**Kick-off: feed servo motor, 140 mm flange**

Our dealers keep asking for a brushless servo motor for machine tool feed axes, with a tachometer and an incremental encoder built in. Their customers are small machine builders and rebuilders who keep analogue drives and existing cables. We expect to sell 2,000 a year. Factory cost should stay below 450 euros.

**Ratings.** 3.7 N m continuous, 16 N m peak and 2,000 rpm from a 300 V DC bus, in air of 45 °C, with the winding inside class F (155 °C). A belt may pull the middle of the shaft end with 1,000 N, and the bearings should last 20,000 hours like that at rated speed. Coolant is everywhere, so IP65.

**Fit.** The flange is 140 mm square: pilot 110 j6 and four 11 mm holes on a 165 mm circle. Some machines use the FT130 pattern instead, four M8 threads on 130 mm. The shaft end is 24 k6 by 50 mm, plain. The motor may be 480 mm long overall, no wider than its flange, and 215 mm high with the power plug fitted. One fitter lifts it into place, so 16 kg at most.

**Connections.** Power: MIL-DTL-5015 shell 22. Signals: two M23 twelve-pin receptacles. The drive wants three rotor position signals 120 electrical degrees apart, and a three-phase tachometer voltage of about 3 V per 1,000 rpm. The control wants 2,500 lines at 5 V.

**Service.** A dealer must be able to change the encoder without re-timing the commutation.

**Means.** We turn, mill, grind, stamp, bend, weld, wind, impregnate and paint in house. Foundries, forges, extruders, moulders, platers, gear cutters and board assemblers are within a day's drive.

**Design reasoning**

**Torque first, then length**

The memo fixes torque, speed and bus voltage, so I start with the magnets. Rare-earth magnets with twice the gap field would halve the active length. Ferrite needs the full length but costs far less, and 480 mm leaves room for it. The cost aim decides: ferrite.

The rotor has six poles and is 80 mm over the magnets. A glass bandage makes it 81 mm in an 82 mm stator bore, which leaves 0.5 mm of air all round. The stator has 36 slots and 144 sheets of 0.5 mm, a 72 mm pack. Two phases conduct at a time, so 24 slots of 50 turns work together: 24 × 50 × 0.3 T × 0.071 m × 0.041 m = 1.05 N m per ampere cold. At 2,000 rpm (209 rad/s) that constant also gives 220 V between phases, below the 300 V bus.

With the magnets at 105 °C I expect 0.87 N m per ampere. Rated torque plus 0.15 N m of drag then takes 3.85 / 0.87 = 4.4 A. With an estimated 9 ohm hot, the copper loses 4.4² × 9 = 174 W. The peak takes 16.15 / 0.87 = 18.6 A.

Each pole has two magnet arcs, one behind the other, turned 5° apart. That is half a slot pitch and works against cogging. Ribs on the rotor sheets place the arcs. A key clocks the sheets to the shaft, and a brass disc closes each end of the pack.

**A housing that lets the bolts through**

The mounting bolts stand 58.3 mm from the axis in both directions. A plain square housing as wide as the flange would cover them. A round one would leave little metal for end screws around a 125 mm stator. I choose a cross: 139 mm across, with arms 92 mm wide. Each bolt then has 12.3 mm from its centre to the arm's flank, and the wall at the notch is still 6.7 mm.

That section is constant, so the housing is 6063 extrusion, 164 mm long, sawn, bored and tapped. Notches and cooling grooves come with the profile. The middle groove of each three is 2 mm deep instead of 4, because an M6 thread lies under it: 3 mm of metal remains instead of 1.

The mass limit keeps the housing and castings in aluminium. Housing, flange, shield, feedback housing and encoder adapter are about 4.6 kg; iron would add nearly 8 kg and break the 16 kg limit.

The stator is shrunk in with 0.2 mm of interference, which also gives the heat a direct path out. With the housing at 100 °C and the iron at 110 °C, aluminium grows 0.23 mm and steel 0.13 mm, so about 0.1 mm of grip remains. A dog screw would be one more hole to seal.

**Belt pull and bearings**

The pull acts 48 mm ahead of the front bearing's middle, and the bearings are 149.5 mm apart. The front one carries 1,000 × (149.5 + 48) / 149.5 = 1,321 N, plus some 20 N of rotor weight. The rear one carries 321 N. A 6206 rated at 19.5 kN lasts (19,500 / 1,341)³ = 3,075 million turns, or 25,600 hours at 2,000 rpm.

The front bearing is fixed both ways by shoulders and circlips. The 6205 behind slides against a 100 N wave spring, so heat can lengthen the shaft. The shaft is C45, turned and ground. At the 24 mm shoulder it bends at 25,000 N mm / 1,357 mm³ = 18 MPa, and at the sharp circlip groove, 28.6 mm across, at 40,000 N mm / 2,297 mm³ = 17 MPa. Even three times that at the notch, 52 MPa, is low against the roughly 250 MPa that C45 bears in rotating bending.

**Keeping four magnetic parts in step**

Motor poles, tachometer magnet, position magnet and Hall latches must agree in angle. I could make each adjustable, but then a dealer could lose four settings. Instead I clock everything except one joint. The shaft's keyway and a flat behind it lie in line. The flat sets the tachometer hub, and two flats on the hub set both magnet rings. A nose on the tachometer sheets sets them in their carrier, and three screws set the board on it. With three pole pairs, latches 40° apart give the 120 electrical degrees.

What remains is the carrier's angle in the rear shield. Direct current from U to V holds the rotor, the carrier is turned until the first latch switches, and three clamps are tightened.

The tachometer has six slots of 150 turns per phase: 6 × 150 × 0.16 T × 0.010 m × 0.0205 m = 0.0295 V s, or 3.1 V per 1,000 rpm. A steel disc keeps the position magnet's field out of it.

**An encoder that comes off alone**

The encoder is a bought 58 mm unit with 2,500 lines. An ordinary coupling would need a key hole in the drum to tighten its second hub, and that hole would have to be sealed. I use a bellows coupling whose halves plug together on a taper with one flat. Each half is clamped in the open. The adapter's spigot centres the parts, and one turn of the shaft lets the plug drop in.

To change the encoder, the dealer takes off the cover (three set screws), pulls the plug, removes four long M5 screws, lifts off the adapter, loosens the encoder's three clamps and moves the bellows half of the coupling to the new encoder. The carrier stays clamped in the shield, so the timing stays. The leads have two folds of slack so that fingers can reach the plug.

**Castings, coolant and cables**

Flange, rear shield, feedback housing and adapter are gravity die cast in A356, then turned where they fit and seal. Cover, power box and lid have thin walls, so they are pressure die cast in A380. Both routes need dies, but 2,000 sets a year carry them better than milling from solid.

O-rings seal the spigots and receptacles, copper rings seal under the long screws, and flat gaskets seal the power box. Metal feet stop the gaskets at four fifths of their thickness. The shaft seal is fluororubber.

An upright power receptacle loses on height. Housing top at 139.5 mm, 10 mm for contacts, 21.5 mm of shell and about 50 mm for the plug's rear end and the cable's bend make 221 mm. I lay it along the motor, 104 mm above the axis. The phase leads are 1 mm² and run through a grommet and a service loop; an earth lead of the same size starts at a screw inside the box. Crimped contacts go in through the box's open back before the lid closes.

**Assembly**

The wound stator goes into the hot housing from the front. The rotor is fixed in the flange and guided in with it. Then follow rear shield, tachometer, timing, feedback housing, encoder, cover and power box. Eight short M6 screws hold each end, so the rear can be opened with the front still closed.

**Check against the memo**

The model that follows has the winding described above. Its release waits for the answer on peak torque, because a stator with fewer turns isn't in it yet.

- Continuous torque, 45 °C air, class F: to be tested. I estimate 135 °C in the winding, if the machine's flange takes its share of the heat.
- Peak torque: missed at 2,000 rpm, where 16 N m would take 0.87 × 209 + 18.6 A × 9 ohm = 349 V even without the inductance. I expect 16 N m only up to about 600 rpm and some 5 N m at 2,000, because the winding's resistance and inductance use up the voltage; both figures are to be tested. More speed at peak would need fewer turns and more current, which the customers' existing drives may not give. Question to the dealers: is 16 N m up to 600 rpm enough for their axes, or must the stator be wound anew?
- 2,000 rpm from 300 V: not yet shown at rated torque. The 220 V of back voltage and 4.4 A × 9 ohm = 40 V in the winding leave 40 V for its inductance, which must be worked out; if that is too little, the stator needs fewer turns.
- Belt pull and 20,000 hours: met for bearing fatigue, 25,600 hours. Grease life is to be tested.
- IP65: to be tested.
- Length: met, 433 mm of 480. Width: met, 140 mm.
- Height: met, 195 mm; a plug up to 66 mm across clears the housing and flange by 1 mm and reaches 207 mm, below 215.
- Mass: met by estimate, 13 to 14 kg of 16.
- Flange and shaft end: met, with pilot 110 j6, 11 mm holes on 165 mm, M8 on 130 mm, and 24 k6 by 50 mm.
- Connectors: met in shell size and number of pins. Whether the pin order suits the existing cables is a second question to the dealers.
- Position signals: met by calculation, 3 × 40° = 120 electrical degrees; the latches aren't drawn on the board yet.
- Tachometer: 3.1 V cold, but ferrite loses about 0.2% per kelvin, which leaves 2.7 V at 80 °C. If the drives can't take that, the magnet needs compensating.
- Encoder signals: met as bought, 2,500 lines at 5 V.
- Encoder change without re-timing: met for the commutation. Nothing keys the encoder's index to the shaft, so the machine's reference point must be set again.
- Cost: not costed, so the 450 euros stay open until parts and shop hours are added up before release. Ferrite magnets, the extruded housing and the cast ends serve it.

Three weak spots remain. At the limits of the shrink fit, hot grip falls to an estimated 0.03 mm; that is about 1.8 MPa of pressure, which at a friction of 0.1 still holds some 300 N m. The power receptacle's mouth is 108 mm behind the mounting face, so plug and cable bend must fit in that length; the customers' plugs are to be measured, and a longer one needs an angled outlet. The front pair of box screws needs a ball-ended key.

design.py (build123d, millimetres) builds the pieces and their assembly, and ends with product, the parts list, where each made piece names the folder of its shop programs. Its other words: bodies: what moves as one, the first standing still; joins: how the copies of a body hold; joints: a tree, each at 0 in the pose drawn; cables: drawn only; order: each copy with the way it comes from, and how far; show: about six seconds of the product at work; stands: false if it is held, hung or bolted down; mounted: what a wall, door or bench holds; part_of: the larger machine; in_place: wound, tied or threaded where it sits; carries: the load of its use; yearly: how many are made in a year; spec: the ratings, loads, sizes and flows of such a product; drives: what moves each axis; tools: tool points with their payload. Part 1 of 3:

FILE: design.py
"""Brushless feed servo motor, 140 mm flange, with tachometer and incremental encoder.

Round pieces are drawn about their own z, which points to the rear of the motor; their +y is up.
Stations are measured from the mounting face. Turned outlines are lists of (radius, z).
"""
import math

from build123d import *


# ---------------------------------------------------------------- common sizes
DRAFT = 1.5  # degrees, gravity die castings
STOCK, CAST_ROUND = 1, 1.5  # on their machined faces; in their inside corners
DIE_DRAFT, DIE_STOCK = 1, 0.7  # the same for pressure die castings
LEAD_IN = 0.5
SPIGOT_PLAY = 0.06  # on the diameter, taken off the spigot
CORD, GROOVE_DEEP, GROOVE_WIDE, STRETCH = 2, 1.6, 2.7, 1.025  # O-rings are greased, stretched into their grooves and squeezed by a fifth
RAMP, RAMP_LONG = 0.8, 2.2  # the 20 degree mouth of a bore that takes one
PRY_ANGLES, PRY_NOTCH, PRY_REACH, PRY_DEEP = (45, 255), 8, 2.4, 1.2  # notches for a screwdriver, in each joint that is opened for service
SHEET = 0.5  # electrical steel
SQUEEZE = 0.8  # flat gaskets close to this share of their thickness, and then metal meets metal
CLEAR = {2.5: 2.7, 3: 3.4, 4: 4.5, 5: 5.5, 6: 6.6}  # clearance holes
PITCH = {2.5: 0.45, 3: 0.5, 4: 0.7, 5: 0.8, 6: 1, 8: 1.25}
TAP_DRILL = {2.5: 2.05, 3: 2.5, 4: 3.3, 5: 4.2, 6: 5, 8: 6.8}
DRILL_ON = 2  # pitches of drilled hole under a blind thread
POINT = 140  # drill point

# ---------------------------------------------------------------- front flange
FLANGE, FLANGE_CORNER, FLANGE_THICK, EAR_THICK = 140, 12, 18, 15.5
AXIS_HEIGHT = FLANGE / 2
PILOT, PILOT_HIGH = 110, 3.5  # IEC 60072, j6
MOUNT_CIRCLE, MOUNT_HOLE = 165, 11
FACE_CIRCLE, FACE_THREAD, FACE_THREAD_DEEP = 130, 8, 11.5  # IEC 60072 FT130
DISH_RIM, DISH_FLOOR, DISH_DEEP = 51, 47, 8
JAW_ANGLES, JAW_WIDE, JAW_RADIUS = (30, 150, 270), 17, 50.2  # reliefs in the dish's wall
DIMPLE_RADIUS, DIMPLE = 35, 2.5
SEAL_BOSS, SEAL_BOSS_AT = 30.5, 4.7
SEAL_OUTER, SEAL_WIDE, SEAL_AT, SEAL_STOP = 52, 7, 5, 48  # DIN 3760, 30 x 52 x 7
FRONT_BEARING, FRONT_BEARING_AT = (30, 62, 16), 15  # 6206, the fixed bearing
BORE_CLIP_GROOVE, BORE_CLIP_SLOT, BORE_CLIP_THICK = 65, 2.15, 2  # DIN 472
FRONT_HUB, FRONT_HUB_END = 38, 38
FLANGE_WEB, FLANGE_RIBS, RIB_THICK, FLANGE_RIB_END = 15, 8, 5, 24.5
SPIGOT_LONG, SPIGOT_WALL = 8, 6.5
TIE, TIE_OUT, TIE_SIDE, TIE_LONG, TIE_THREAD_DEEP = 6, 61.5, 35.5, 20, 15.5
TIE_COUNTERBORE, TIE_SEAT = 13.5, 11

# ---------------------------------------------------------------- housing
HOUSING, HOUSING_LONG, ARM, NOTCH = 139, 164, 92, 10
FIN_GROOVE, FIN_GROOVES = 3.7, ((30.2, 4), (36.2, 2), (42.2, 4))  # from the middle of a side, depth
FIN_ROUND = 0.7
STATOR_OUTER, REAR_SEAT, EXTRUDED_BORE = 125, 123, 121
LEAD_HOLE, LEAD_HOLE_AT, GROMMET_SEAT = 10, 2, 16  # behind the power box's middle
GROMMET_BORE, GROMMET_OUTER, GROMMET_LIP, GROMMET_WEB = 7, 14, 2, 1.5
RATING_PLATE, RATING_PLATE_AT = (73, 27, 0.3), (71, 10)

# ---------------------------------------------------------------- stator
STACK_AT, LAMINATIONS = 56, 144
STACK = LAMINATIONS * SHEET
SHRINK_FIT = 0.2  # H7/u7; the housing is heated to 180 C to take the pack; at 100 C it still grips by 0.1, or 0.03 at the limits, which holds over 300 N m
STATOR_BORE, SLOTS, POLES = 82, 36, 6
SLOT_MOUTH, SLOT_FROM, SLOT_TO, TOOTH = 2.2, 42, 53.5, 2.4
STACK_NOTCHES, STACK_NOTCH = 6, 4  # the stacking jig clocks the laminations by three of them, and the pack is welded in the others
LINER, CUFF, WEDGE_LAP, WEDGE_SAG = 0.25, 3, 3.5, 0.2  # the wedge is a half-round channel of the liner's laminate: it sags into the mouth, and its legs lap the liner's
COIL_SPAN = 5
HEAD_INNER, HEAD_OUTER, HEAD_LEG, HEAD_ROUND = 42.1, 60, 3.5, 1.5  # radii; half the angle of a coil's side; corners
HEADS = {"U": (4, 12, 115), "V": (13, 21, 155), "W": (22, 27, 135)}  # from the stack, to; first slot's angle
TAPE, TAPE_OPEN = 0.25, (43.3, 58.9)  # between these radii a head's flanks stay bare: they face the next coil of the same phase
JUMPER_RADIUS = 51.5
THERMISTOR, THERMISTOR_PLACES = (3.4, 5), {"U": (45.3, 50), "V": (57, 30), "W": (46, 70)}  # each lies between two coils of its phase: radius, angle
SPLICE, SPLICE_ANGLE = (5, 10, 4), 180

# ---------------------------------------------------------------- rotor
SHAFT_END, SHAFT_END_LONG, SHAFT_END_ROUND = 24, 50, 1.2  # IEC 60072, k6
K6 = 0.01  # middle of the k6 field
CENTRE_THREAD, CENTRE_DEEP, CENTRE_MOUTH = 8, 19, 10.5  # DIN 332 D
SHAFT_CLIP_GROOVE, SHAFT_CLIP_SLOT, SHAFT_CLIP_THICK = 28.6, 1.6, 1.5  # DIN 471
CORE_LEAD = (0.3, 10)  # a taper behind the core's seat, on which the key clocks the pack before the press grips
FRONT_SHOULDER, COLLAR, COLLAR_LONG, CORE_SEAT, REAR_SHOULDER = 37, 42, 6, 36, 32
DISC_THICK, CORE_FIT, DISC_FIT = 6, 0.04, 0.07
KEY, KEY_DEEP, HUB_KEY_DEEP = (90, 10, 8), 5, 3.3  # DIN 6885 A, under the pack, both discs and the taper
KEYWAY, HUB_KEYWAY = KEY[1] - 0.03, KEY[1] + 0.1  # P9, D10
CORE_OUTER, CORE_HOLE, CORE_HOLE_RADIUS = 64, 7, 25.5
MAGNET_OUTER, MAGNET_ARC, MAGNET_LONG, GLUE = 80, 52, 35.5, 0.05  # two rows are 1 shorter than the pack, which is stacked to within half a sheet
CORE_RIB_WIDE, CORE_RIB_HIGH = 1.6, 1.2  # between the poles: one row of magnets lies against their left flanks, the other against their right
SEAM, SEAM_DEEP = 3, 1  # grooves for the welds of the rotor's and the tachometer's pack
STAGGER = 180 / SLOTS  # between the two magnet rows, against cogging
BANDAGE = 0.5
REAR_BEARING, REAR_BEARING_AT = (25, 52, 15), 165  # 6205, the sliding bearing
WAVE_SPRING, WAVE_HIGH = (43.5, 51.6, 0.6), 2.4  # 4.8 high when free: 100 N
HUB_SHOULDER, HUB_SEAT, HUB_AT, FLAT_DEEP, FLAT_LONG = 23, 18, 196, 1, 8
STUB, STUB_AT, SHAFT_REAR, REAR_CENTRE = 10, 224, 254, 4

# ---------------------------------------------------------------- rear shield
SHIELD_AT = FLANGE_THICK + HOUSING_LONG
SHIELD_PLATE, SHIELD_LONG = 6.5, 62
SHIELD_COLLAR, SHIELD_COLLAR_END = 64.6, 17
DRUM_STEPS = ((64.2, 17), (63.6, 39), (63, 39), (62.5, 58))
SHIELD_LIP = 61.3
PAD_ANGLES, PAD_WIDE, PAD_RADIUS, PAD_END = (70, 110), 28, 63.5, 55
SIGNAL_AT = 34  # the receptacle stands on the first pad; the second is blank
SHIELD_INNER, SHIELD_WEB = 54.8, 8.5
REAR_HUB, REAR_HUB_LONG, SHAFT_HOLE, SHIELD_RIBS = 33, 19, 42, 6
REGISTER, REGISTER_FLOOR, CLAMP_SEAT, CLAMP_SPOT = 86, 6.5, 8, 14
DRUM_SEAT, DRUM_SEAT_DEEP = 112, 7
LONG_SCREW, LONG_SCREW_RADIUS, LONG_SCREW_LONG, LONG_THREAD_DEEP, BOSS = 5, 49.5, 55, 12, 5

# ---------------------------------------------------------------- tachometer
TACHO_AT, TACHO_LAMINATIONS = 199, 24
TACHO_STACK = TACHO_LAMINATIONS * SHEET
TACHO_OUTER, TACHO_BORE, TACHO_SLOTS = 68, 42, 18
TACHO_MOUTH, TACHO_SLOT_FROM, TACHO_SLOT_TO, TACHO_TOOTH = 1.6, 22, 29.5, 3.6
TACHO_HEAD_OUTER, TACHO_HEAD_LEG = 32, 6
TACHO_COAT = 0.13  # epoxy powder on the welded pack's slots and end faces insulates it from the wire
TACHO_KEY, TACHO_KEY_HIGH, TACHO_SEAM_ANGLES = 3, 1, (60, 180, 300)  # a nose on each sheet clocks the pack to the carrier, and so to the board
TACHO_SPLICE = (1.4, 3)
TACHO_HEADS = {"A": (0.8, 2.8, 180), "B": (3.1, 5.1, 220), "C": (5.4, 7, 140)}
CARRIER_OUTER, CARRIER_FLANGE, CARRIER_LONG, CARRIER_STOP, CARRIER_PLAY = 80, 4.5, 35.5, 65, 0.2
TACHO_MAGNET, POSITION_MAGNET = (30, 40, 10), (24, 40, 4)  # bore, outside, length
HUB_FRONT, HUB_COLLAR, HUB_COLLAR_LONG, HUB_PLAY = 14, 34, 7.5, 0.03
SCREEN_THICK = 1
MAGNET_FLAT = 1  # in both rings' bores, under the middle of a north pole; the hub's two flats lie in line
HUB_LONG = HUB_FRONT + HUB_COLLAR_LONG + SCREEN_THICK + POSITION_MAGNET[2]
HUB_SCREW, HUB_SCREW_AT = 4, HUB_FRONT + HUB_COLLAR_LONG / 2
CLAMP_SLEEVE, CLAMP_LIP, CLAMP_HIGH, CLAMP_LIP_THICK, CLAMP_GAP = 6.6, 12, 3, 2, 0.3
CLAMP_DRAW = 0.2  # the sleeve is so much shorter than the flange is high, so that the lip lands first
TACHO_CLAMP_ANGLES = (90, 210, 330)
BOARD_OUTER, BOARD_INNER, BOARD_THICK = 83, 22, 1.6
BOARD_SCREW_RADIUS, BOARD_SCREW_ANGLES, BOARD_HOLE, BOARD_THREAD_DEEP = 37, (10, 130, 250), 3.2, 7.5
BOARD_LEAD_SLOT, BOARD_LEAD_ANGLE = 6, 210  # open to the rim, so that the board comes off the leads
HALL_RADIUS, HALL_ANGLES = 16, (230, 270, 310)  # 120 electrical degrees apart
SOCKET_RADIUS, SOCKET_PITCH, SOCKET_HIGH, PLUG_HIGH = 28, 2, 6, 8  # JST PH
SOCKETS = {"Signal": (9, 70), "Tachometer": (6, 170)}  # pins, angle

# ---------------------------------------------------------------- feedback housing, adapter and cover
DRUM_AT, DRUM_LONG = SHIELD_AT + SHIELD_LONG, 31.5
DRUM_FRONT, DRUM_REAR, DRUM_BAND = 61.3, 60.7, 60.1
DRUM_INNER, DRUM_SPIGOT = 51, 6.8
ADAPTER_AT, ADAPTER_DISC, ADAPTER_LONG = DRUM_AT + DRUM_LONG, 5.5, 49
NECK_ROOT, NECK_TOP, NECK_RING, NECK_RING_AT, NECK_BEAD_AT = 45.6, 44.6, 44, 42.5, 46.5
GUSSETS, GUSSET_THICK, GUSSET_FOOT, GUSSET_END = 12, 3.6, 55, 41
SCREW_RELIEF, SCREW_SEAT = 10.5, 5
NECK_BORE, ADAPTER_WALL, ADAPTER_RECESS = 78, 2, 44
NECK_RELIEF, NECK_RELIEF_AT = 80, 42  # the O-ring passes the set screws' holes without touching them
COVER_SCREW, COVER_SCREW_LONG, COVER_SCREW_AT, COVER_SCREW_ANGLES = 4, 6, 44.5, (97.5, 217.5, 337.5)
COVER_AT, COVER_LONG, COVER_TURN = ADAPTER_AT + ADAPTER_LONG, 58.5, 22.5
COVER_FLANGE, COVER_FLANGE_THICK, COVER_ROOT, COVER_TIP, COVER_ROUND = 44.2, 4.5, 30.6, 29.4, 2.5
COVER_RIBS, COVER_RIB_THICK, COVER_RIB_TIP = 12, 3.8, 30.2
COVER_PAD, COVER_PAD_WIDE, COVER_PAD_FROM, COVER_SIGNAL_AT = 32, 27, 29, 43
COVER_WALL, COVER_SPIGOT, COVER_SPIGOT_INNER, COVER_GROOVE_WIDE, COVER_GROOVE_DEEP = 2.7, 15, 34.2, 4.4, 1

# ---------------------------------------------------------------- encoder and coupling
ENCODER, ENCODER_LONG, ENCODER_PILOT, ENCODER_PILOT_LONG = 58, 40, 50, 3  # synchro flange 58
ENCODER_SHAFT, ENCODER_SHAFT_LONG, ENCODER_SOCKET_RADIUS, ENCODER_WAYS = 6, 10, 14, 8
ENCODER_AT, ENCODER_CLAMP_ANGLES = ADAPTER_AT + ADAPTER_DISC, (90, 210, 330)
COUPLING, COUPLING_LONG, COUPLING_HUB, COUPLING_SCREW_OUT = 25, 30, 8, 8.5
COUPLING_PLUG, COUPLING_PLUG_LONG, COUPLING_FLAT, COUPLING_TAPER = 16, 2.8, 3, 8  # its halves plug together on a taper with one flat
COUPLING_AT = SHAFT_REAR - COUPLING_HUB

# ---------------------------------------------------------------- power box; its x, y and z are the product's
BOX_AT, BOX_WIDE, BOX_HIGH, BOX_ROUND = 155, 41, 53.2, 3.5
BASE_LONG, BASE_THICK, BOX_SCREW_X, BOX_SCREW_Y = 40, 6.5, 16, 16.5
BOX_FACE, BOX_PAD_BACK, BOX_NECK, BOX_BACK, BOX_PAD_BOTTOM = -25.5, -19.5, -18.5, 8.7, 13
BOX_PAD_PROUD, BASE_ROUND = 0.5, 1.5
SCOOP_END, SCOOP_Y, SCOOP_KNEE, SCOOP_TOP = -10, 13, 20.4, 29.4
BOX_WALL, BOX_FLOOR, BOX_BOSS_Y, BOX_ROOM_STEPS, BASE_STOCK = 2.5, 10, 13.5, (-7.5, -16, -22), 0.3
BOX_OPENING = ((-14.8, 9.5), (-6.5, 9.5), (-6.5, 12), (5.7, 12))  # half of it
BOX_POCKETS = ((((-7, 17.3), (6.5, 17.3)), 7), (((-9.5, 17.8), (11.3, 17.8), (11.3, 12.3), (16.8, 12.3)), 3.8))  # half outline, height
LID_THICK, LID_BOTTOM, LID_SCREW, LID_SCREW_Y, LID_SCREW_Z, LID_BOSS = 2.6, 7, 2.5, 17, (12.8, 49.3), 2.6
LID_LIFT = 2.8  # the lid is lifted so far, over the heads of the rear box screws, and drawn back
GASKET, GASKET_WEB, GASKET_PLAY = 1.5, 3.1, 0.3
BOX_FOOT, LID_FOOT = 2.3, 1  # the corners stand on feet that reach so far inside the screws
FOOT_HIGH = SQUEEZE * GASKET
BOX_BASE_Z = HOUSING / 2 + FOOT_HIGH
POWER_Z = 104 - BOX_BASE_Z
SMALL_THREAD_DEEP, BOX_THREAD_DEEP = 7, 5.5
EARTH_SCREW, EARTH_AT, EARTH_TURN = 4, (-10.3, -4.5), -25

# ---------------------------------------------------------------- receptacles
POWER_FLANGE, POWER_FLANGE_THICK, POWER_CORNER, POWER_HOLES = 41.3, 3.5, 4.5, 31.8  # MIL-DTL-5015, shell 22
POWER_THREAD, POWER_PITCH, POWER_LONG, POWER_MOUTH, POWER_MOUTH_DEEP = 34.9, 1.41, 21.5, 31.5, 16  # 1 3/8-18 UNEF
POWER_TAIL, POWER_TAIL_LONG, POWER_INSERT, POWER_PIN, POWER_PIN_RADIUS = 30, 6, 27, 2.4, 8.5
SIGNAL_FLANGE, SIGNAL_FLANGE_THICK, SIGNAL_HOLES, SIGNAL_SCREW, SIGNAL_THREAD_DEEP = 26, 2.2, 19.8, 2.5, 4.5  # M23 x 1
SIGNAL_THREAD, SIGNAL_LONG, SIGNAL_MOUTH, SIGNAL_MOUTH_DEEP = 23, 21, 20, 10
SIGNAL_HOLE, SIGNAL_TAIL_LONG, SIGNAL_INSERT, SIGNAL_PIN = 20, 6, 17, 1
THIN_CORD, THIN_GROOVE_DEEP, POWER_O_RING, POWER_RECESS = 1.5, 1.15, 31, 34.4  # O-rings under the flanges
CUP = 4  # the contacts' barrels behind the inserts


# ---------------------------------------------------------------- places and sketches
def polar(radius, angle):
    return radius * math.cos(math.radians(angle)), radius * math.sin(math.radians(angle))


def circle_of(radius, angles):
    return [polar(radius, angle) for angle in angles]


def square_of(x, y):
    return [(x, y), (-x, y), (-x, -y), (x, -y)]


def lean(depth, angle=DRAFT):
    return depth * math.tan(math.radians(angle))


def radial(angle, radius, z):
    """A place whose z points away from the motor's axis."""
    return Rot(0, 0, angle) * Pos(radius, 0, z) * Rot(0, 90, 0)


FLIP = Rot(180, 0, 0)
DIAGONALS = (45, 135, 225, 315)
TIE_PLACES = square_of(TIE_OUT, TIE_SIDE) + square_of(TIE_SIDE, TIE_OUT)
MOUNT_PLACES = circle_of(MOUNT_CIRCLE / 2, DIAGONALS)
FACE_PLACES = circle_of(FACE_CIRCLE / 2, DIAGONALS)
LONG_SCREW_PLACES = circle_of(LONG_SCREW_RADIUS, DIAGONALS)
TACHO_CLAMP_PLACES = circle_of((REGISTER + CLAMP_SLEEVE) / 2 + CLAMP_GAP, TACHO_CLAMP_ANGLES)
ENCODER_CLAMP_PLACES = circle_of((ENCODER + CLAMP_SLEEVE) / 2 + CLAMP_GAP, ENCODER_CLAMP_ANGLES)
BOARD_SCREW_PLACES = circle_of(BOARD_SCREW_RADIUS, BOARD_SCREW_ANGLES)
BOX_SCREW_PLACES = square_of(BOX_SCREW_X, BOX_SCREW_Y)
POWER_SCREW_PLACES = square_of(POWER_HOLES / 2, POWER_HOLES / 2)
SIGNAL_SCREW_PLACES = square_of(SIGNAL_HOLES / 2, SIGNAL_HOLES / 2)
LID_SCREW_PLACES = [(side * LID_SCREW_Y, z) for z in LID_SCREW_Z for side in (1, -1)]
POWER_PIN_PLACES = [*circle_of(POWER_PIN_RADIUS, range(0, 360, 60)), (0, 0)]
SIGNAL_PIN_PLACES = circle_of(6.3, range(0, 360, 40)) + circle_of(2.3, range(60, 360, 120))


def outline(points, plane=Plane.XZ, radius=0):
    """A polygon; a third number at a corner rounds it, and radius rounds all the others."""
    with BuildSketch() as sketch:
        Polygon(*[point[:2] for point in points], align=None)
        corners = [(x, y, own[0] if own else radius) for x, y, *own in points]
        for size in sorted({r for _, _, r in corners} - {0}):
            fillet([v for v in sketch.vertices() if any(r == size and math.dist((x, y), (v.X, v.Y)) < 1e-4 for x, y, r in corners)], size)
    return plane * sketch.sketch


def mirrored(half):
    """The whole of an outline that is symmetric about its first axis."""
    return [*half, *[(x, -y, *rest) for x, y, *rest in reversed(half)]]


def cross(shrink=0, grooves=()):
    """Section of the housing: a square with its corners notched for the mounting bolts."""
    out, arm = HOUSING / 2 - shrink, ARM / 2 - shrink
    half = []
    for middle, deep in grooves:
        low, high = middle - FIN_GROOVE / 2, middle + FIN_GROOVE / 2
        half += [(out, low, FIN_ROUND), (out - deep, low, FIN_ROUND), (out - deep, high, FIN_ROUND), (out, high, FIN_ROUND)]
    half.append((out, arm, FIN_ROUND + 0.3))
    quarter = [*half, (arm, arm, NOTCH + shrink), *[(y, x, r) for x, y, r in reversed(half)]]
    return [(x * c - y * s, x * s + y * c, r) for c, s in ((1, 0), (0, 1), (-1, 0), (0, -1)) for x, y, r in quarter]


def spigot(bore, shoulder, tip, groove_from_tip=2.5):
    """Turned outline of a spigot with its O-ring groove, from the shoulder to the tip."""
    radius, root, way = (bore - SPIGOT_PLAY) / 2, bore / 2 - GROOVE_DEEP, math.copysign(1, tip - shoulder)
    far = tip - way * groove_from_tip
    near = far - way * GROOVE_WIDE
    return [(radius, shoulder), (radius, near), (root, near), (root, far), (radius, far), (radius, tip - way * LEAD_IN), (radius - LEAD_IN, tip)]


def groove_middle(turned):
    return (turned[2][1] + turned[3][1]) / 2


def pry_places(radius):
    return circle_of(radius - PRY_REACH + PRY_NOTCH / 2, PRY_ANGLES)


def tapped(size, deep):
    """A blind tapped hole that goes down from z = 0, with the drilled hole under it."""
    core, floor = TAP_DRILL[size] / 2, deep + DRILL_ON * PITCH[size]
    with BuildPart() as hole:
        revolve(outline([(0, 1), (size / 2, 1), (size / 2, -deep), (core, -deep), (core, -floor), (0, -floor - lean(core, 90 - POINT / 2))]), Axis.Z)
    return hole.part


def rib(inner, outer, thick, foot, top, outer_top=None, draft=DRAFT):
    """A drafted radial rib along +x, from z = foot to z = top."""
    thin = thick - 2 * lean(abs(top - foot), draft)
    with BuildPart() as blade:
        loft([outline(mirrored([(inner, wide / 2), (end, wide / 2)]), Plane.XY.offset(z))
              for z, wide, end in ((foot, thick, outer), (top, thin, outer_top or outer))], ruled=True)
    return blade.part


def ring(bore, outer, long, edge=0):
    with BuildPart() as part:
        with BuildSketch():
            Circle(outer / 2)
            Circle(bore / 2, mode=Mode.SUBTRACT)
        extrude(amount=long)
        if edge:
            chamfer(part.edges().filter_by(GeomType.CIRCLE), edge)
    return part.part


# ---------------------------------------------------------------- front flange
FRONT_SEAT_END = FRONT_BEARING_AT + FRONT_BEARING[2]
FLANGE_SPIGOT = spigot(STATOR_OUTER, FLANGE_THICK, FLANGE_THICK + SPIGOT_LONG)
FLANGE_PILOT = [(PILOT / 2 - LEAD_IN, -PILOT_HIGH), (PILOT / 2, LEAD_IN - PILOT_HIGH), (PILOT / 2, 0)]
FLANGE_SEAL_SEAT = [(SEAL_OUTER / 2 + 0.3, SEAL_BOSS_AT), (SEAL_OUTER / 2, SEAL_BOSS_AT + 0.8), (SEAL_OUTER / 2, SEAL_AT + SEAL_WIDE), (SEAL_STOP / 2, SEAL_AT + SEAL_WIDE)]
FLANGE_BEARING_SEAT = [(FRONT_BEARING[1] / 2 + 1, FRONT_HUB_END), (FRONT_BEARING[1] / 2, FRONT_HUB_END - 1), (FRONT_BEARING[1] / 2, FRONT_BEARING_AT), (SEAL_STOP / 2, FRONT_BEARING_AT)]


def flange_casting():
    """The die parts at the mounting face."""
    rim, spigot_end, hub_end = -PILOT_HIGH - STOCK, FLANGE_THICK + SPIGOT_LONG + STOCK, FRONT_HUB_END + STOCK
    pocket, seat = STATOR_OUTER / 2 - SPIGOT_WALL, FRONT_BEARING[1] / 2 - STOCK
    with BuildPart() as casting:
        with BuildSketch(Plane.XY.offset(-STOCK)):
            RectangleRounded(FLANGE, FLANGE, FLANGE_CORNER)
        extrude(amount=FLANGE_THICK + 2 * STOCK, taper=DRAFT)
        # pilot and spigot
        revolve(outline([(0, rim), (PILOT / 2 + STOCK, rim), (PILOT / 2 + STOCK + lean(4), -STOCK, CAST_ROUND), (STATOR_OUTER / 2 + 4, -STOCK), (STATOR_OUTER / 2 + 4, FLANGE_THICK + STOCK),
                         (STATOR_OUTER / 2 + STOCK + lean(8), FLANGE_THICK + STOCK, CAST_ROUND), (STATOR_OUTER / 2 + STOCK, spigot_end), (0, spigot_end)]), Axis.Z)
        # the dish round the seal's boss, with its three reliefs
        revolve(outline([(0, rim), (DISH_RIM, rim), (DISH_RIM - lean(STOCK), -PILOT_HIGH), (DISH_FLOOR, DISH_DEEP, 1.5), (SEAL_BOSS + 0.6, DISH_DEEP, 1.5),
                         (SEAL_BOSS, SEAL_BOSS_AT - STOCK), (0, SEAL_BOSS_AT - STOCK)]), Axis.Z, mode=Mode.SUBTRACT)
        with BuildPart(mode=Mode.PRIVATE) as relief:
            add(rib(DISH_FLOOR - 5, PILOT / 2, JAW_WIDE, rim, DISH_DEEP))
            revolve(outline([(0, rim), (DISH_RIM - 0.2, rim), (JAW_RADIUS, DISH_DEEP, 1), (0, DISH_DEEP)]), Axis.Z, mode=Mode.INTERSECT)
        with Locations([Rot(0, 0, angle) for angle in JAW_ANGLES]):
            add(relief.part, mode=Mode.SUBTRACT)
        # pocket, bearing hub and ribs behind
        revolve(outline([(0, spigot_end), (pocket, spigot_end), (pocket - lean(12, 3), FLANGE_WEB, 3), (0, FLANGE_WEB)]), Axis.Z, mode=Mode.SUBTRACT)
        revolve(outline([(0, FLANGE_WEB - 1), (FRONT_HUB + 6, FLANGE_WEB - 1), (FRONT_HUB + 6, FLANGE_WEB), (FRONT_HUB + lean(24), FLANGE_WEB, 3), (FRONT_HUB, hub_end), (0, hub_end)]), Axis.Z)
        with PolarLocations(0, FLANGE_RIBS, start_angle=180 / FLANGE_RIBS):
            add(rib(FRONT_HUB - 2, pocket + 2, RIB_THICK, FLANGE_WEB - 1, FLANGE_RIB_END))
        revolve(outline([(0, 0), (SEAL_STOP / 2 - STOCK + lean(12), 0), (SEAL_STOP / 2 - STOCK, SEAL_AT + SEAL_WIDE), (SEAL_STOP / 2 - STOCK + lean(4), FRONT_BEARING_AT + STOCK),
                         (seat - lean(23), FRONT_BEARING_AT + STOCK, CAST_ROUND), (seat, hub_end), (0, hub_end)]), Axis.Z, mode=Mode.SUBTRACT)
    return casting.part


def make_front_flange():
    between = FRONT_HUB + 4
    with BuildPart() as flange:
        add(flange_casting())
        # turned on both sides
        revolve(outline([(FLANGE, 0), *FLANGE_PILOT[::-1], (between, -PILOT_HIGH), (between, SEAL_BOSS_AT), *FLANGE_SEAL_SEAT, *FLANGE_BEARING_SEAT[::-1],
                         (between, FRONT_HUB_END), (between, FLANGE_SPIGOT[-1][1]), *FLANGE_SPIGOT[::-1], (FLANGE, FLANGE_THICK)]), Axis.Z, mode=Mode.INTERSECT)
        with BuildSketch(Plane.XY.offset(FRONT_SEAT_END)):
            Circle(BORE_CLIP_GROOVE / 2)
        extrude(amount=BORE_CLIP_SLOT, mode=Mode.SUBTRACT)
        # seats for the mounting bolts
        with BuildSketch(Plane.XY.offset(EAR_THICK)):
            with Locations(square_of(ARM / 2 + 2 * NOTCH, ARM / 2 + 2 * NOTCH)):
                RectangleRounded(4 * NOTCH, 4 * NOTCH, NOTCH)
        extrude(amount=FLANGE_THICK - EAR_THICK, mode=Mode.SUBTRACT)
        with Locations(MOUNT_PLACES):
            Hole(MOUNT_HOLE / 2)
        with Locations([Pos(place) * FLIP for place in TIE_PLACES]):
            CounterBoreHole(CLEAR[TIE] / 2, TIE_COUNTERBORE / 2, TIE_SEAT)
        with Locations([Pos(place) * FLIP for place in FACE_PLACES]):
            add(tapped(FACE_THREAD, FACE_THREAD_DEEP), mode=Mode.SUBTRACT)
        with Locations([Pos(*place, DISH_DEEP) for place in circle_of(DIMPLE_RADIUS, JAW_ANGLES)]):
            Cone(DIMPLE, 0, DIMPLE, mode=Mode.SUBTRACT)
    return flange.part


# ---------------------------------------------------------------- housing
STATOR_STOP = STACK_AT + STACK - FLANGE_THICK
HOUSING_BORE = [(STATOR_OUTER / 2 + RAMP, 0), (STATOR_OUTER / 2, RAMP_LONG), (STATOR_OUTER / 2, STATOR_STOP), (REAR_SEAT / 2, STATOR_STOP),
                (REAR_SEAT / 2, HOUSING_LONG - RAMP_LONG), (REAR_SEAT / 2 + RAMP, HOUSING_LONG)]
BOX_ON_HOUSING = BOX_AT - FLANGE_THICK
GROMMET_DEEP = (HOUSING - REAR_SEAT) / 2 - GROMMET_WEB + 0.2  # the bore falls away under the web


def on_housing(x, y):
    """A place on top of the housing, from the power box's x and y."""
    return Pos(y, HOUSING / 2, BOX_ON_HOUSING + x) * Rot(-90, 0, 0)


def make_housing():
    with BuildPart() as housing:
        extrude(outline(cross(grooves=FIN_GROOVES), Plane.XY), HOUSING_LONG, dir=(0, 0, 1))
        revolve(outline([(0, 0), *HOUSING_BORE, (0, HOUSING_LONG)]), Axis.Z, mode=Mode.SUBTRACT)
        with Locations([end * Pos(place) for end in (FLIP, Pos(0, 0, HOUSING_LONG)) for place in TIE_PLACES]):
            add(tapped(TIE, TIE_THREAD_DEEP), mode=Mode.SUBTRACT)
        # under the power box
        with Locations(on_housing(LEAD_HOLE_AT, 0)):
            CounterBoreHole(LEAD_HOLE / 2, GROMMET_SEAT / 2, GROMMET_DEEP, 20)
        with Locations([on_housing(*place) for place in BOX_SCREW_PLACES]):
            add(tapped(3, BOX_THREAD_DEEP), mode=Mode.SUBTRACT)
        with Locations(on_housing(*EARTH_AT)):
            Hole(EARTH_SCREW / 2, 20)
    return housing.part


def make_rating_plate():
    with BuildPart() as plate:
        with BuildSketch():
            RectangleRounded(*RATING_PLATE[:2], 1)
        extrude(amount=RATING_PLATE[2])
    return plate.part


# ---------------------------------------------------------------- stator
def slot_side(radius, slots, tooth, inset=0):
    """Half the width of a slot between teeth with parallel sides."""
    half = math.pi / slots
    return radius * math.tan(half) - (tooth / 2 + inset) / math.cos(half)


def slot_round(outer, slots, tooth):
    """The radius of a slot's round floor."""
    return outer - (outer + tooth / 2) / (1 + math.sin(math.pi / slots))


def slot(inner, outer, slots, tooth, inset=0):
    """A pear-shaped slot along +x, set in from the iron by inset."""
    centre, radius = outer - slot_round(outer, slots, tooth), slot_round(outer, slots, tooth) - inset
    dx, dy = polar(radius, 90 + 180 / slots)
    side = slot_side(inner, slots, tooth, inset)
    with BuildSketch() as sketch:
        with BuildLine():
            Polyline((centre + dx, dy), (inner, side), (inner, -side), (centre + dx, -dy))
            ThreePointArc((centre + dx, -dy), (centre + radius, 0), (centre + dx, dy))
        make_face()
    return sketch.sketch


STATOR_SLOT = (SLOT_FROM, SLOT_TO, SLOTS, TOOTH)
TACHO_SLOT = (TACHO_SLOT_FROM, TACHO_SLOT_TO, TACHO_SLOTS, TACHO_TOOTH)
SLOT_ANGLES = [(k + 0.5) * 360 / SLOTS for k in range(SLOTS)]
TACHO_SLOT_ANGLES = [k * 360 / TACHO_SLOTS for k in range(TACHO_SLOTS)]
STACK_NOTCH_PLACES = circle_of(STATOR_OUTER / 2 + 0.8, range(0, 360, 360 // STACK_NOTCHES))
LINER_FROM, COPPER_FROM, COPPER_INSET = SLOT_FROM + GLUE, SLOT_FROM + 2 * GLUE + LINER, 2 * GLUE + LINER
WEDGE_FROM, WEDGE_TO = SLOT_FROM - WEDGE_SAG, LINER_FROM + WEDGE_LAP
WEDGE_ROUND = (WEDGE_FROM - TOOTH / 2 - COPPER_INSET) / (1 - math.sin(math.pi / SLOTS)) - WEDGE_FROM  # it touches both legs of the liner


def stator_sheet(outer, bore, mouth, sizes, angles):
    with BuildPart() as sheet:
        with BuildSketch():
            Circle(outer / 2)
            Circle(bore / 2, mode=Mode.SUBTRACT)
            with Locations([Rot(0, 0, angle) for angle in angles]):
                add(slot(*sizes), mode=Mode.SUBTRACT)
                Rectangle(sizes[0] + 1, mouth, align=(Align.MIN, Align.CENTER), mode=Mode.SUBTRACT)
        extrude(amount=SHEET, dir=(0, 0, 1))
    return sheet.part


def make_stator_lamination():
    with BuildPart() as sheet:
        add(stator_sheet(STATOR_OUTER + SHRINK_FIT, STATOR_BORE, SLOT_MOUTH, STATOR_SLOT, SLOT_ANGLES))
        with Locations(STACK_NOTCH_PLACES):
            Hole(STACK_NOTCH / 2)
    return sheet.part


def make_slot_liner():
    """Its legs run up under the tooth tips."""
    with BuildPart() as liner:
        with BuildSketch():
            add(slot(LINER_FROM, *STATOR_SLOT[1:], GLUE))
            add(slot(SLOT_FROM, *STATOR_SLOT[1:], GLUE + LINER), mode=Mode.SUBTRACT)
        extrude(amount=STACK + 2 * CUFF)
    return liner.part


def wedge_side(inset, end=WEDGE_TO):
    """The wedge's outside, set in by inset."""
    centre, side = WEDGE_FROM + WEDGE_ROUND, slot_side(end, SLOTS, TOOTH, COPPER_INSET + inset)
    dx, dy = polar(WEDGE_ROUND - inset, 90 + 180 / SLOTS)
    with BuildSketch() as sketch:
        with BuildLine():
            Polyline((centre + dx, -dy), (end, -side), (end, side), (centre + dx, dy))
            ThreePointArc((centre + dx, dy), (WEDGE_FROM + inset, 0), (centre + dx, -dy))
        make_face()
    return sketch.sketch


def make_slot_wedge():
    with BuildPart() as wedge:
        with BuildSketch():
            add(wedge_side(0))
            add(wedge_side(LINER, WEDGE_TO + 1), mode=Mode.SUBTRACT)
        extrude(amount=STACK + 2 * CUFF, dir=(0, 0, 1))
    return wedge.part


def coil_side():
    """The copper in one slot, inside liner and wedge."""
    with BuildSketch() as side:
        add(slot(WEDGE_TO + GLUE, *STATOR_SLOT[1:], COPPER_INSET))
        add(wedge_side(LINER + GLUE, WEDGE_TO + 1))
        Rectangle(2 * COPPER_FROM, SLOT_TO, mode=Mode.SUBTRACT)
    return side.sketch


def coil_head(inner, back, outer, span, leg, low, high, corner, grow=0):
    """The end of a coil, from the slot at 0 degrees to the slot at span. With back, it is bent out behind the slots."""
    with BuildPart() as head:
        with BuildSketch(Plane.XY.offset(low - grow)) as plan:
            Circle(outer)
            Circle(inner, mode=Mode.SUBTRACT)
            Polygon((0, 0), *circle_of(2 * outer, (-leg, span / 2, span + leg)), align=None, mode=Mode.INTERSECT)
            if back:
                with BuildSketch(mode=Mode.PRIVATE) as passage:
                    Circle(back)
                    Polygon((0, 0), *circle_of(2 * outer, (leg, span / 2, span - leg)), align=None, mode=Mode.INTERSECT)
                add(passage.sketch, mode=Mode.SUBTRACT)
            fillet(plan.vertices(), corner)
            if grow:
                offset(amount=grow)
        extrude(amount=high - low + 2 * grow)
        fillet(head.faces().sort_by(Axis.Z)[-1].edges(), 0.8 * corner + grow)
    return head.part


def winding(bar, stack, sides, head, span, front, rear):
    """Coil sides in the slots at the angles sides; heads that begin at the angles front and rear."""
    reach = head.bounding_box().center().Z
    with BuildPart() as coils:
        with BuildSketch(Plane.XY.offset(-reach)):
            with Locations([Rot(0, 0, angle) for angle in sides]):
                add(bar)
        extrude(amount=stack + 2 * reach, dir=(0, 0, 1))
        with Locations([Rot(0, 0, angle + span) * FLIP for angle in front] + [Pos(0, 0, stack) * Rot(0, 0, angle) for angle in rear]):
            add(head)
    return coils.part


COIL_ANGLE, COIL_STARTS = COIL_SPAN * 360 / SLOTS, range(0, 360, 360 // POLES)
HEAD_BACK = SLOT_TO + 0.4


def make_phase_winding(phase):
    """Six coils of 50 turns of 0.8 wire in series, left and right by turns; the heads of the three phases lie in three planes.
    All three are wound alike. U and V have their line lead on the last coil and their star lead on the first. W lies midway between them,
    and has its line lead on the first coil and its star lead on the last, which sets the phases 120 electrical degrees apart."""
    low, high, first = HEADS[phase]
    back, outer = (0, SLOT_TO + 0.2) if phase == "W" else (HEAD_BACK, HEAD_OUTER)
    head = coil_head(HEAD_INNER, back, outer, COIL_ANGLE, HEAD_LEG, low, high, HEAD_ROUND)
    radius, angle = THERMISTOR_PLACES[phase]
    with BuildPart() as phase_winding:
        add(winding(coil_side(), STACK, [a + side for a in COIL_STARTS for side in (0, COIL_ANGLE)], head, COIL_ANGLE, COIL_STARTS, COIL_STARTS))
        # the wire from each coil to the next
        with Locations([Rot(0, 0, a - 180 / SLOTS) * Pos(JUMPER_RADIUS, 0, STACK + (low + high) / 2) for a in COIL_STARTS[1:]]):
            Cylinder(0.8, 6, rotation=(90, 0, 0))
        # the thermistor's bed
        with Locations((*polar(radius, angle - first), STACK + (low + high - THERMISTOR[1]) / 2 - GLUE)):
            Cylinder(THERMISTOR[0] / 2 + GLUE, high - low, align=(Align.CENTER, Align.CENTER, Align.MIN), mode=Mode.SUBTRACT)
    return phase_winding.part


def make_head_tape():
    """Wound round each head of U and V, it parts the phases from each other and from the housing. W's heads lie 3 or more from any earthed metal."""
    sizes, high = (HEAD_INNER, HEAD_BACK, HEAD_OUTER, COIL_ANGLE, HEAD_LEG, 0), HEADS["U"][1] - HEADS["U"][0]
    with BuildPart() as tape:
        add(coil_head(*sizes, high, HEAD_ROUND, GLUE + TAPE))
        add(coil_head(*sizes, high, HEAD_ROUND, GLUE), mode=Mode.SUBTRACT)
        # the coil's own two sides come in from the slots
        with BuildSketch():
            with Locations([Rot(0, 0, angle) for angle in (0, COIL_ANGLE)]):
                add(slot(COPPER_FROM - GLUE, *STATOR_SLOT[1:], COPPER_INSET - GLUE))
        extrude(amount=1, both=True, mode=Mode.SUBTRACT)
        with Locations([Rot(0, 0, angle) * Pos(sum(TAPE_OPEN) / 2, 0, high / 2) for angle in (-180 / SLOTS, COIL_ANGLE + 180 / SLOTS)]):
            Box(TAPE_OPEN[1] - TAPE_OPEN[0], THERMISTOR[0] + 1.6, 2 * high, mode=Mode.SUBTRACT)
    return tape.part


def make_round_bead(diameter, long):
    """A thermistor or a soldered joint in its sleeve."""
    with BuildPart() as bead:
        Cylinder(diameter / 2, long, align=(Align.CENTER, Align.CENTER, Align.MIN))
        fillet(bead.edges().sort_by(Axis.Z)[-1], diameter / 8)
    return bead.part


def make_bead(size):
    """A crimped splice in its sleeve."""
    with BuildPart() as bead:
        Box(*size, align=(Align.CENTER, Align.CENTER, Align.MIN))
        fillet(bead.edges().filter_by(Axis.Y), 1)
    return bead.part


# ---------------------------------------------------------------- rotor
CORE_FROM, CORE_TO = STACK_AT - DISC_THICK, STACK_AT + STACK + DISC_THICK
CORE_SEAT_END, KEY_AT = CORE_TO + CORE_LEAD[1], CORE_FROM + 1 + KEY[0] / 2
REAR_SEAT_END = REAR_BEARING_AT + REAR_BEARING[2]
SHAFT_STEPS = [  # diameter, from, to
    (SHAFT_END + K6, -SHAFT_END_LONG, 0), (FRONT_BEARING[0] + K6, 0, FRONT_SEAT_END), (FRONT_SHOULDER, FRONT_SEAT_END, CORE_FROM - COLLAR_LONG),
    (COLLAR, CORE_FROM - COLLAR_LONG, CORE_FROM), (CORE_SEAT + CORE_FIT, CORE_FROM, CORE_SEAT_END), (REAR_SHOULDER, CORE_SEAT_END, REAR_BEARING_AT),
    (REAR_BEARING[0] + K6, REAR_BEARING_AT, REAR_SEAT_END + 1), (HUB_SHOULDER, REAR_SEAT_END + 1, HUB_AT), (HUB_SEAT - HUB_PLAY, HUB_AT, STUB_AT), (STUB - 0.02, STUB_AT, SHAFT_REAR)]
SHAFT_LEADS = [(1, 1)] * 2 + [(LEAD_IN, LEAD_IN)] * 2 + [CORE_LEAD] + [(LEAD_IN, LEAD_IN)] * 5  # deep, long
COLLAR_STEP = 3


def shaft_outline():
    """Each step has its lead-in on the side that faces away from the collar."""
    points = []
    for k, ((d, start, end), (deep, long)) in enumerate(zip(SHAFT_STEPS, SHAFT_LEADS)):
        points += [(d / 2 - deep, start), (d / 2, start + long), (d / 2, end)] if k <= COLLAR_STEP else [(d / 2, start), (d / 2, end - long), (d / 2 - deep, end)]
    return [*points[:2], (*points[2], SHAFT_END_ROUND), *points[3:]]


def make_shaft():
    with BuildPart() as shaft:
        revolve(outline([(0, -SHAFT_END_LONG), *shaft_outline(), (0, SHAFT_REAR)]), Axis.Z)
        with Locations(Pos(0, 0, FRONT_BEARING_AT - SHAFT_CLIP_SLOT)):
            add(ring(SHAFT_CLIP_GROOVE, COLLAR, SHAFT_CLIP_SLOT), mode=Mode.SUBTRACT)
        with Locations(Pos(0, 0, -SHAFT_END_LONG) * FLIP):
            add(tapped(CENTRE_THREAD, CENTRE_DEEP), mode=Mode.SUBTRACT)
        for z, mouth, way in ((-SHAFT_END_LONG, CENTRE_MOUTH, 1), (SHAFT_REAR, REAR_CENTRE, -1)):  # 60 degree centres
            revolve(outline([(0, z), (mouth / 2, z), (0, z + way * lean(mouth / 2, 60))]), Axis.Z, mode=Mode.SUBTRACT)
        # keyway and flat lie in line: the one clocks the pack's ribs and so the poles, the other the hub and so both magnet rings
        with BuildSketch(Plane.YZ.offset(CORE_SEAT / 2 - KEY_DEEP)):
            with Locations((0, KEY_AT)):
                SlotOverall(KEY[0], KEYWAY, rotation=90)
        extrude(amount=KEY[2], mode=Mode.SUBTRACT)
        with Locations((HUB_SEAT / 2 - FLAT_DEEP, 0, HUB_AT + HUB_SCREW_AT)):
            Box(2 * FLAT_DEEP, HUB_SEAT, FLAT_LONG, align=(Align.MIN, Align.CENTER, Align.CENTER), mode=Mode.SUBTRACT)
    return shaft.part


CORE_HOLE_PLACES = circle_of(CORE_HOLE_RADIUS, range(180 // POLES, 360, 360 // POLES))
CORE_SEAM_PLACES = circle_of((CORE_OUTER + SEAM) / 2 - SEAM_DEEP, range(180 // POLES, 360, 720 // POLES))
CORE_KEYWAY = mirrored([(CORE_SEAT / 2 - 3, HUB_KEYWAY / 2, 0), (CORE_SEAT / 2 + HUB_KEY_DEEP, HUB_KEYWAY / 2, 0.3)])


def make_rotor_lamination():
    with BuildPart() as sheet:
        with BuildSketch():
            Circle(CORE_OUTER / 2)
            with PolarLocations(CORE_OUTER / 2, POLES):
                RectangleRounded(2 * CORE_RIB_HIGH, CORE_RIB_WIDE, 0.3)
            with Locations(CORE_SEAM_PLACES):
                Circle(SEAM / 2, mode=Mode.SUBTRACT)
            Circle(CORE_SEAT / 2, mode=Mode.SUBTRACT)
            add(outline(CORE_KEYWAY, Plane.XY), mode=Mode.SUBTRACT)
            with Locations(CORE_HOLE_PLACES):  # they lower the inertia
                Circle(CORE_HOLE / 2, mode=Mode.SUBTRACT)
        extrude(amount=SHEET, dir=(0, 0, 1))
    return sheet.part


DISC_BORE = CORE_SEAT + CORE_FIT - DISC_FIT


def make_balance_disc():
    """The rear one is pressed up to the pack, however long that is. Hot brass loses 0.03 of its press."""
    with BuildPart() as disc:
        add(ring(DISC_BORE, MAGNET_OUTER, DISC_THICK, LEAD_IN))
        Box(CORE_SEAT / 2 + HUB_KEY_DEEP, HUB_KEYWAY, DISC_THICK, align=(Align.MIN, Align.CENTER, Align.MIN), mode=Mode.SUBTRACT)
    return disc.part


def make_magnet():
    with BuildPart() as magnet:
        with BuildSketch(Plane.XZ.rotated((0, 0, -MAGNET_ARC / 2))):
            with Locations((CORE_OUTER / 2 + GLUE, 0)):
                Rectangle((MAGNET_OUTER - CORE_OUTER) / 2 - GLUE, MAGNET_LONG, align=(Align.MIN, Align.MIN))
        revolve(axis=Axis.Z, revolution_arc=MAGNET_ARC)
    return magnet.part


def make_bandage():
    return ring(MAGNET_OUTER, MAGNET_OUTER + 2 * BANDAGE, STACK)


# ---------------------------------------------------------------- rear shield
SHIELD_SPIGOT = spigot(REAR_SEAT, 0, -SPIGOT_LONG)
SPRING_SEAT = REAR_SEAT_END + WAVE_HIGH - SHIELD_AT
SLIDING_SEAT = REAR_BEARING[1] / 2 + 0.008  # H7
SHIELD_BEARING_SEAT = [(SLIDING_SEAT + 1, -REAR_HUB_LONG), (SLIDING_SEAT, 1 - REAR_HUB_LONG), (SLIDING_SEAT, SPRING_SEAT), (SHAFT_HOLE / 2, SPRING_SEAT)]
SHIELD_REGISTER = [(REGISTER / 2, SHIELD_WEB + 1), (REGISTER / 2, REGISTER_FLOOR), (SHAFT_HOLE / 2, REGISTER_FLOOR)]


def drum_seat(end):
    """The recess that takes the next spigot, from its mouth to its floor."""
    return [(DRUM_SEAT / 2 + RAMP, end), (DRUM_SEAT / 2, end - RAMP_LONG), (DRUM_SEAT / 2, end - DRUM_SEAT_DEEP), (LONG_SCREW_RADIUS - BOSS - 2, end - DRUM_SEAT_DEEP)]


def broken_edge(radius, end):
    """The chamfer at the rear end of a drum that is left as cast, run out into the air."""
    return [(radius - LEAD_IN, end), (radius + 4, end - LEAD_IN - 4), (FLANGE / 2, end - LEAD_IN - 4)]


def boss(wall, foot, top):
    """A drafted boss for a long screw, along the inside of a drum."""
    with BuildPart() as part:
        with BuildSketch(Plane.XY.offset(foot)):
            with Locations((LONG_SCREW_RADIUS, 0)):
                Circle(BOSS + lean(top - foot, 1))
                Rectangle(wall - LONG_SCREW_RADIUS, 2 * (BOSS + lean(top - foot, 1)), align=(Align.MIN, Align.CENTER))
        extrude(amount=top - foot, taper=1)
    return part.part

def shield_casting():
    """The die parts at the plate's front face."""
    end, tip, hub_end = SHIELD_LONG + STOCK, -SPIGOT_LONG - STOCK, -REAR_HUB_LONG - STOCK
    pocket, seat = REAR_SEAT / 2 - SPIGOT_WALL, REAR_BEARING[1] / 2 - STOCK
    with BuildPart() as casting:
        loft([outline(cross(lean(z + STOCK)), Plane.XY.offset(z)) for z in (-STOCK, SHIELD_PLATE + STOCK)], ruled=True)
        revolve(outline([(0, tip), (REAR_SEAT / 2 + STOCK, tip), (REAR_SEAT / 2 + STOCK + lean(8), -STOCK, CAST_ROUND), (SHIELD_COLLAR + 4, -STOCK),
                         (SHIELD_COLLAR + 4, SHIELD_PLATE + STOCK), (SHIELD_COLLAR + STOCK + lean(10), SHIELD_PLATE + STOCK, CAST_ROUND), (SHIELD_COLLAR + STOCK, SHIELD_COLLAR_END - 0.5),
                         *DRUM_STEPS, (DRUM_STEPS[-1][0] - lean(5), end), (0, end)]), Axis.Z)
        with Locations([Rot(0, 0, angle) for angle in PAD_ANGLES]):
            add(rib(SHIELD_INNER, PAD_RADIUS + STOCK + lean(50, 1), PAD_WIDE + 1, SHIELD_PLATE, PAD_END, PAD_RADIUS + STOCK, 1))
        # the tachometer's room
        revolve(outline([(0, SHIELD_WEB), (SHIELD_INNER - lean(54), SHIELD_WEB, 3), (SHIELD_INNER, end), (0, end)]), Axis.Z, mode=Mode.SUBTRACT)
        with Locations([Rot(0, 0, angle) for angle in DIAGONALS]):
            add(boss(SHIELD_INNER + 3, SHIELD_WEB - 1, SHIELD_LONG - DRUM_SEAT_DEEP + STOCK))
        # pocket, bearing hub and ribs in front
        revolve(outline([(0, tip), (pocket, tip), (pocket - lean(9, 3), 0, 3), (0, 0)]), Axis.Z, mode=Mode.SUBTRACT)
        revolve(outline([(0, 1), (REAR_HUB + 6, 1), (REAR_HUB + 6, 0), (REAR_HUB + lean(20), 0, 3), (REAR_HUB, hub_end), (0, hub_end)]), Axis.Z)
        with PolarLocations(0, SHIELD_RIBS):
            add(rib(REAR_HUB - 2, pocket + 2, RIB_THICK, 1, 1.5 - SPIGOT_LONG))
        revolve(outline([(0, hub_end), (seat, hub_end), (seat - lean(19), SPRING_SEAT - STOCK, CAST_ROUND), (SHAFT_HOLE / 2 - STOCK - lean(10), SPRING_SEAT - STOCK),
                         (SHAFT_HOLE / 2 - STOCK, SHIELD_WEB + 1), (0, SHIELD_WEB + 1)]), Axis.Z, mode=Mode.SUBTRACT)
    return casting.part


SHIELD_OUTSIDE = [(SHIELD_LIP - LEAD_IN, SHIELD_LONG), (SHIELD_LIP, SHIELD_LONG - LEAD_IN), (SHIELD_LIP, DRUM_STEPS[-1][1])]


def receptacle_holes():
    """What a signal receptacle needs under its flange."""
    with BuildPart() as holes:
        with Locations(SIGNAL_SCREW_PLACES):
            add(tapped(SIGNAL_SCREW, SIGNAL_THREAD_DEEP))
        Cylinder(SIGNAL_HOLE / 2, 26)
    return holes.part


def make_rear_shield():
    between, beyond = REAR_HUB + 4, SHIELD_COLLAR + 6
    with BuildPart() as shield:
        add(shield_casting())
        revolve(outline([(HOUSING, 0), *SHIELD_SPIGOT, (between, -SPIGOT_LONG), (between, -REAR_HUB_LONG), *SHIELD_BEARING_SEAT, *SHIELD_REGISTER[::-1],
                         (drum_seat(SHIELD_LONG)[-1][0], SHIELD_WEB + 1), *drum_seat(SHIELD_LONG)[::-1], *SHIELD_OUTSIDE, (beyond, DRUM_STEPS[-1][1]),
                         (beyond, SHIELD_COLLAR_END), (SHIELD_COLLAR, SHIELD_COLLAR_END), (SHIELD_COLLAR, SHIELD_PLATE), (HOUSING, SHIELD_PLATE)]), Axis.Z, mode=Mode.INTERSECT)
        with Locations([Rot(0, 0, angle) * Pos(PAD_RADIUS, 0, SHIELD_COLLAR_END) for angle in PAD_ANGLES]):
            Box(5, PAD_WIDE + 4, SHIELD_LONG, align=(Align.MIN, Align.CENTER, Align.MIN), mode=Mode.SUBTRACT)
        with Locations(radial(PAD_ANGLES[0], PAD_RADIUS, SIGNAL_AT)):
            add(receptacle_holes(), mode=Mode.SUBTRACT)
        with Locations(TIE_PLACES):
            Hole(CLEAR[TIE] / 2, SHIELD_PLATE)
        with Locations([Pos(*place, SHIELD_LONG - DRUM_SEAT_DEEP) for place in LONG_SCREW_PLACES]):
            add(tapped(LONG_SCREW, LONG_THREAD_DEEP), mode=Mode.SUBTRACT)
        with Locations([Pos(*place, CLAMP_SEAT) for place in TACHO_CLAMP_PLACES]):
            Cylinder(CLAMP_SPOT / 2, 10, align=(Align.CENTER, Align.CENTER, Align.MIN), mode=Mode.SUBTRACT)
            Hole(3 / 2, SHIELD_WEB + 1)
    return shield.part


# ---------------------------------------------------------------- tachometer
CARRIER_AT = SHIELD_AT + REGISTER_FLOOR
CARRIER_OUTSIDE = [(CARRIER_OUTER / 2 - LEAD_IN, CARRIER_LONG), (CARRIER_OUTER / 2, CARRIER_LONG - LEAD_IN), (CARRIER_OUTER / 2, CARRIER_FLANGE),
                   ((REGISTER - SPIGOT_PLAY) / 2, CARRIER_FLANGE), ((REGISTER - SPIGOT_PLAY) / 2, LEAD_IN), ((REGISTER - SPIGOT_PLAY) / 2 - LEAD_IN, 0)]
CARRIER_BORE = [(TACHO_OUTER / 2 + 0.3, CARRIER_LONG), (TACHO_OUTER / 2, CARRIER_LONG - 0.8), (TACHO_OUTER / 2, TACHO_AT - CARRIER_AT), (CARRIER_STOP / 2, TACHO_AT - CARRIER_AT), (CARRIER_STOP / 2, 0)]
HUB_OUTSIDE = [(TACHO_MAGNET[0] / 2 - GLUE - LEAD_IN, 0), (TACHO_MAGNET[0] / 2 - GLUE, LEAD_IN), (TACHO_MAGNET[0] / 2 - GLUE, HUB_FRONT), (HUB_COLLAR / 2, HUB_FRONT),
               (HUB_COLLAR / 2, HUB_FRONT + HUB_COLLAR_LONG), (POSITION_MAGNET[0] / 2 - GLUE, HUB_FRONT + HUB_COLLAR_LONG),
               (POSITION_MAGNET[0] / 2 - GLUE, HUB_LONG - LEAD_IN), (POSITION_MAGNET[0] / 2 - GLUE - LEAD_IN, HUB_LONG)]
TACHO_RIM = (TACHO_OUTER - CARRIER_PLAY) / 2
TACHO_NOSE = (TACHO_OUTER / 2 + TACHO_KEY_HIGH, TACHO_KEY - 0.1)  # out to, wide
TACHO_SEAM_PLACES = circle_of(TACHO_RIM + SEAM / 2 - SEAM_DEEP, TACHO_SEAM_ANGLES)
CARRIER_KEYWAY = TACHO_NOSE[0] + 0.3
HUB_FLATS = [(TACHO_MAGNET[0] / 2 - MAGNET_FLAT - GLUE, 0, HUB_FRONT), (POSITION_MAGNET[0] / 2 - MAGNET_FLAT - GLUE, HUB_FRONT + HUB_COLLAR_LONG, HUB_LONG)]  # from the axis, from, to
HUB_BORE = [(HUB_SEAT / 2 + LEAD_IN, 0), (HUB_SEAT / 2, LEAD_IN), (HUB_SEAT / 2, HUB_LONG)]


def make_tachometer_carrier():
    with BuildPart() as carrier:
        revolve(outline(CARRIER_OUTSIDE + CARRIER_BORE[::-1]), Axis.Z)
        Box(CARRIER_KEYWAY, TACHO_KEY, CARRIER_LONG, align=(Align.MIN, Align.CENTER, Align.MIN), mode=Mode.SUBTRACT)
        with Locations([Pos(*place, CARRIER_LONG) for place in BOARD_SCREW_PLACES]):
            add(tapped(3, BOARD_THREAD_DEEP), mode=Mode.SUBTRACT)
    return carrier.part


def make_tachometer_lamination():
    with BuildPart() as sheet:
        add(stator_sheet(2 * TACHO_RIM, TACHO_BORE, TACHO_MOUTH, TACHO_SLOT, TACHO_SLOT_ANGLES))
        with BuildSketch():
            with Locations((TACHO_NOSE[0], 0)):
                RectangleRounded(3 * TACHO_KEY_HIGH, TACHO_NOSE[1], 0.3, align=(Align.MAX, Align.CENTER))
        extrude(amount=SHEET)
        with Locations(TACHO_SEAM_PLACES):
            Hole(SEAM / 2)
    return sheet.part


def make_tachometer_winding(phase):
    low, high, _ = TACHO_HEADS[phase]
    pole, inner = 360 // POLES, TACHO_SLOT_FROM + 0.4
    bar = slot(inner, *TACHO_SLOT[1:], TACHO_COAT + 0.02)
    back, edge = (0, TACHO_SLOT_TO + 0.3) if phase == "C" else (TACHO_SLOT_TO + 0.4, TACHO_HEAD_OUTER)
    head = coil_head(inner - 0.3, back, edge, pole, TACHO_HEAD_LEG + 1, low, high, 0.7)
    return winding(bar, TACHO_STACK, range(0, 360, pole), head, pole, range(pole, 360, 2 * pole), range(0, 360, 2 * pole))


def make_tachometer_hub():
    with BuildPart() as hub:
        revolve(outline(HUB_OUTSIDE + HUB_BORE[::-1]), Axis.Z)
        with Locations(radial(0, HUB_COLLAR / 2, HUB_SCREW_AT)):
            Hole(HUB_SCREW / 2, HUB_COLLAR / 2)
        for out, start, end in HUB_FLATS:
            with Locations((out, 0, start)):
                Box(2 * MAGNET_FLAT, HUB_COLLAR, end - start, align=(Align.MIN, Align.CENTER, Align.MIN), mode=Mode.SUBTRACT)
    return hub.part


def make_ring_magnet(bore, outer, long):
    with BuildPart() as magnet:
        Cylinder(outer / 2, long, align=(Align.CENTER, Align.CENTER, Align.MIN))
        with BuildSketch():
            Circle(bore / 2)
            with Locations((bore / 2 - MAGNET_FLAT, 0)):
                Rectangle(bore, bore, align=(Align.MIN, Align.CENTER), mode=Mode.SUBTRACT)
        extrude(amount=long, mode=Mode.SUBTRACT)
    return magnet.part


SCREEN_BORE = POSITION_MAGNET[0] + 0.2
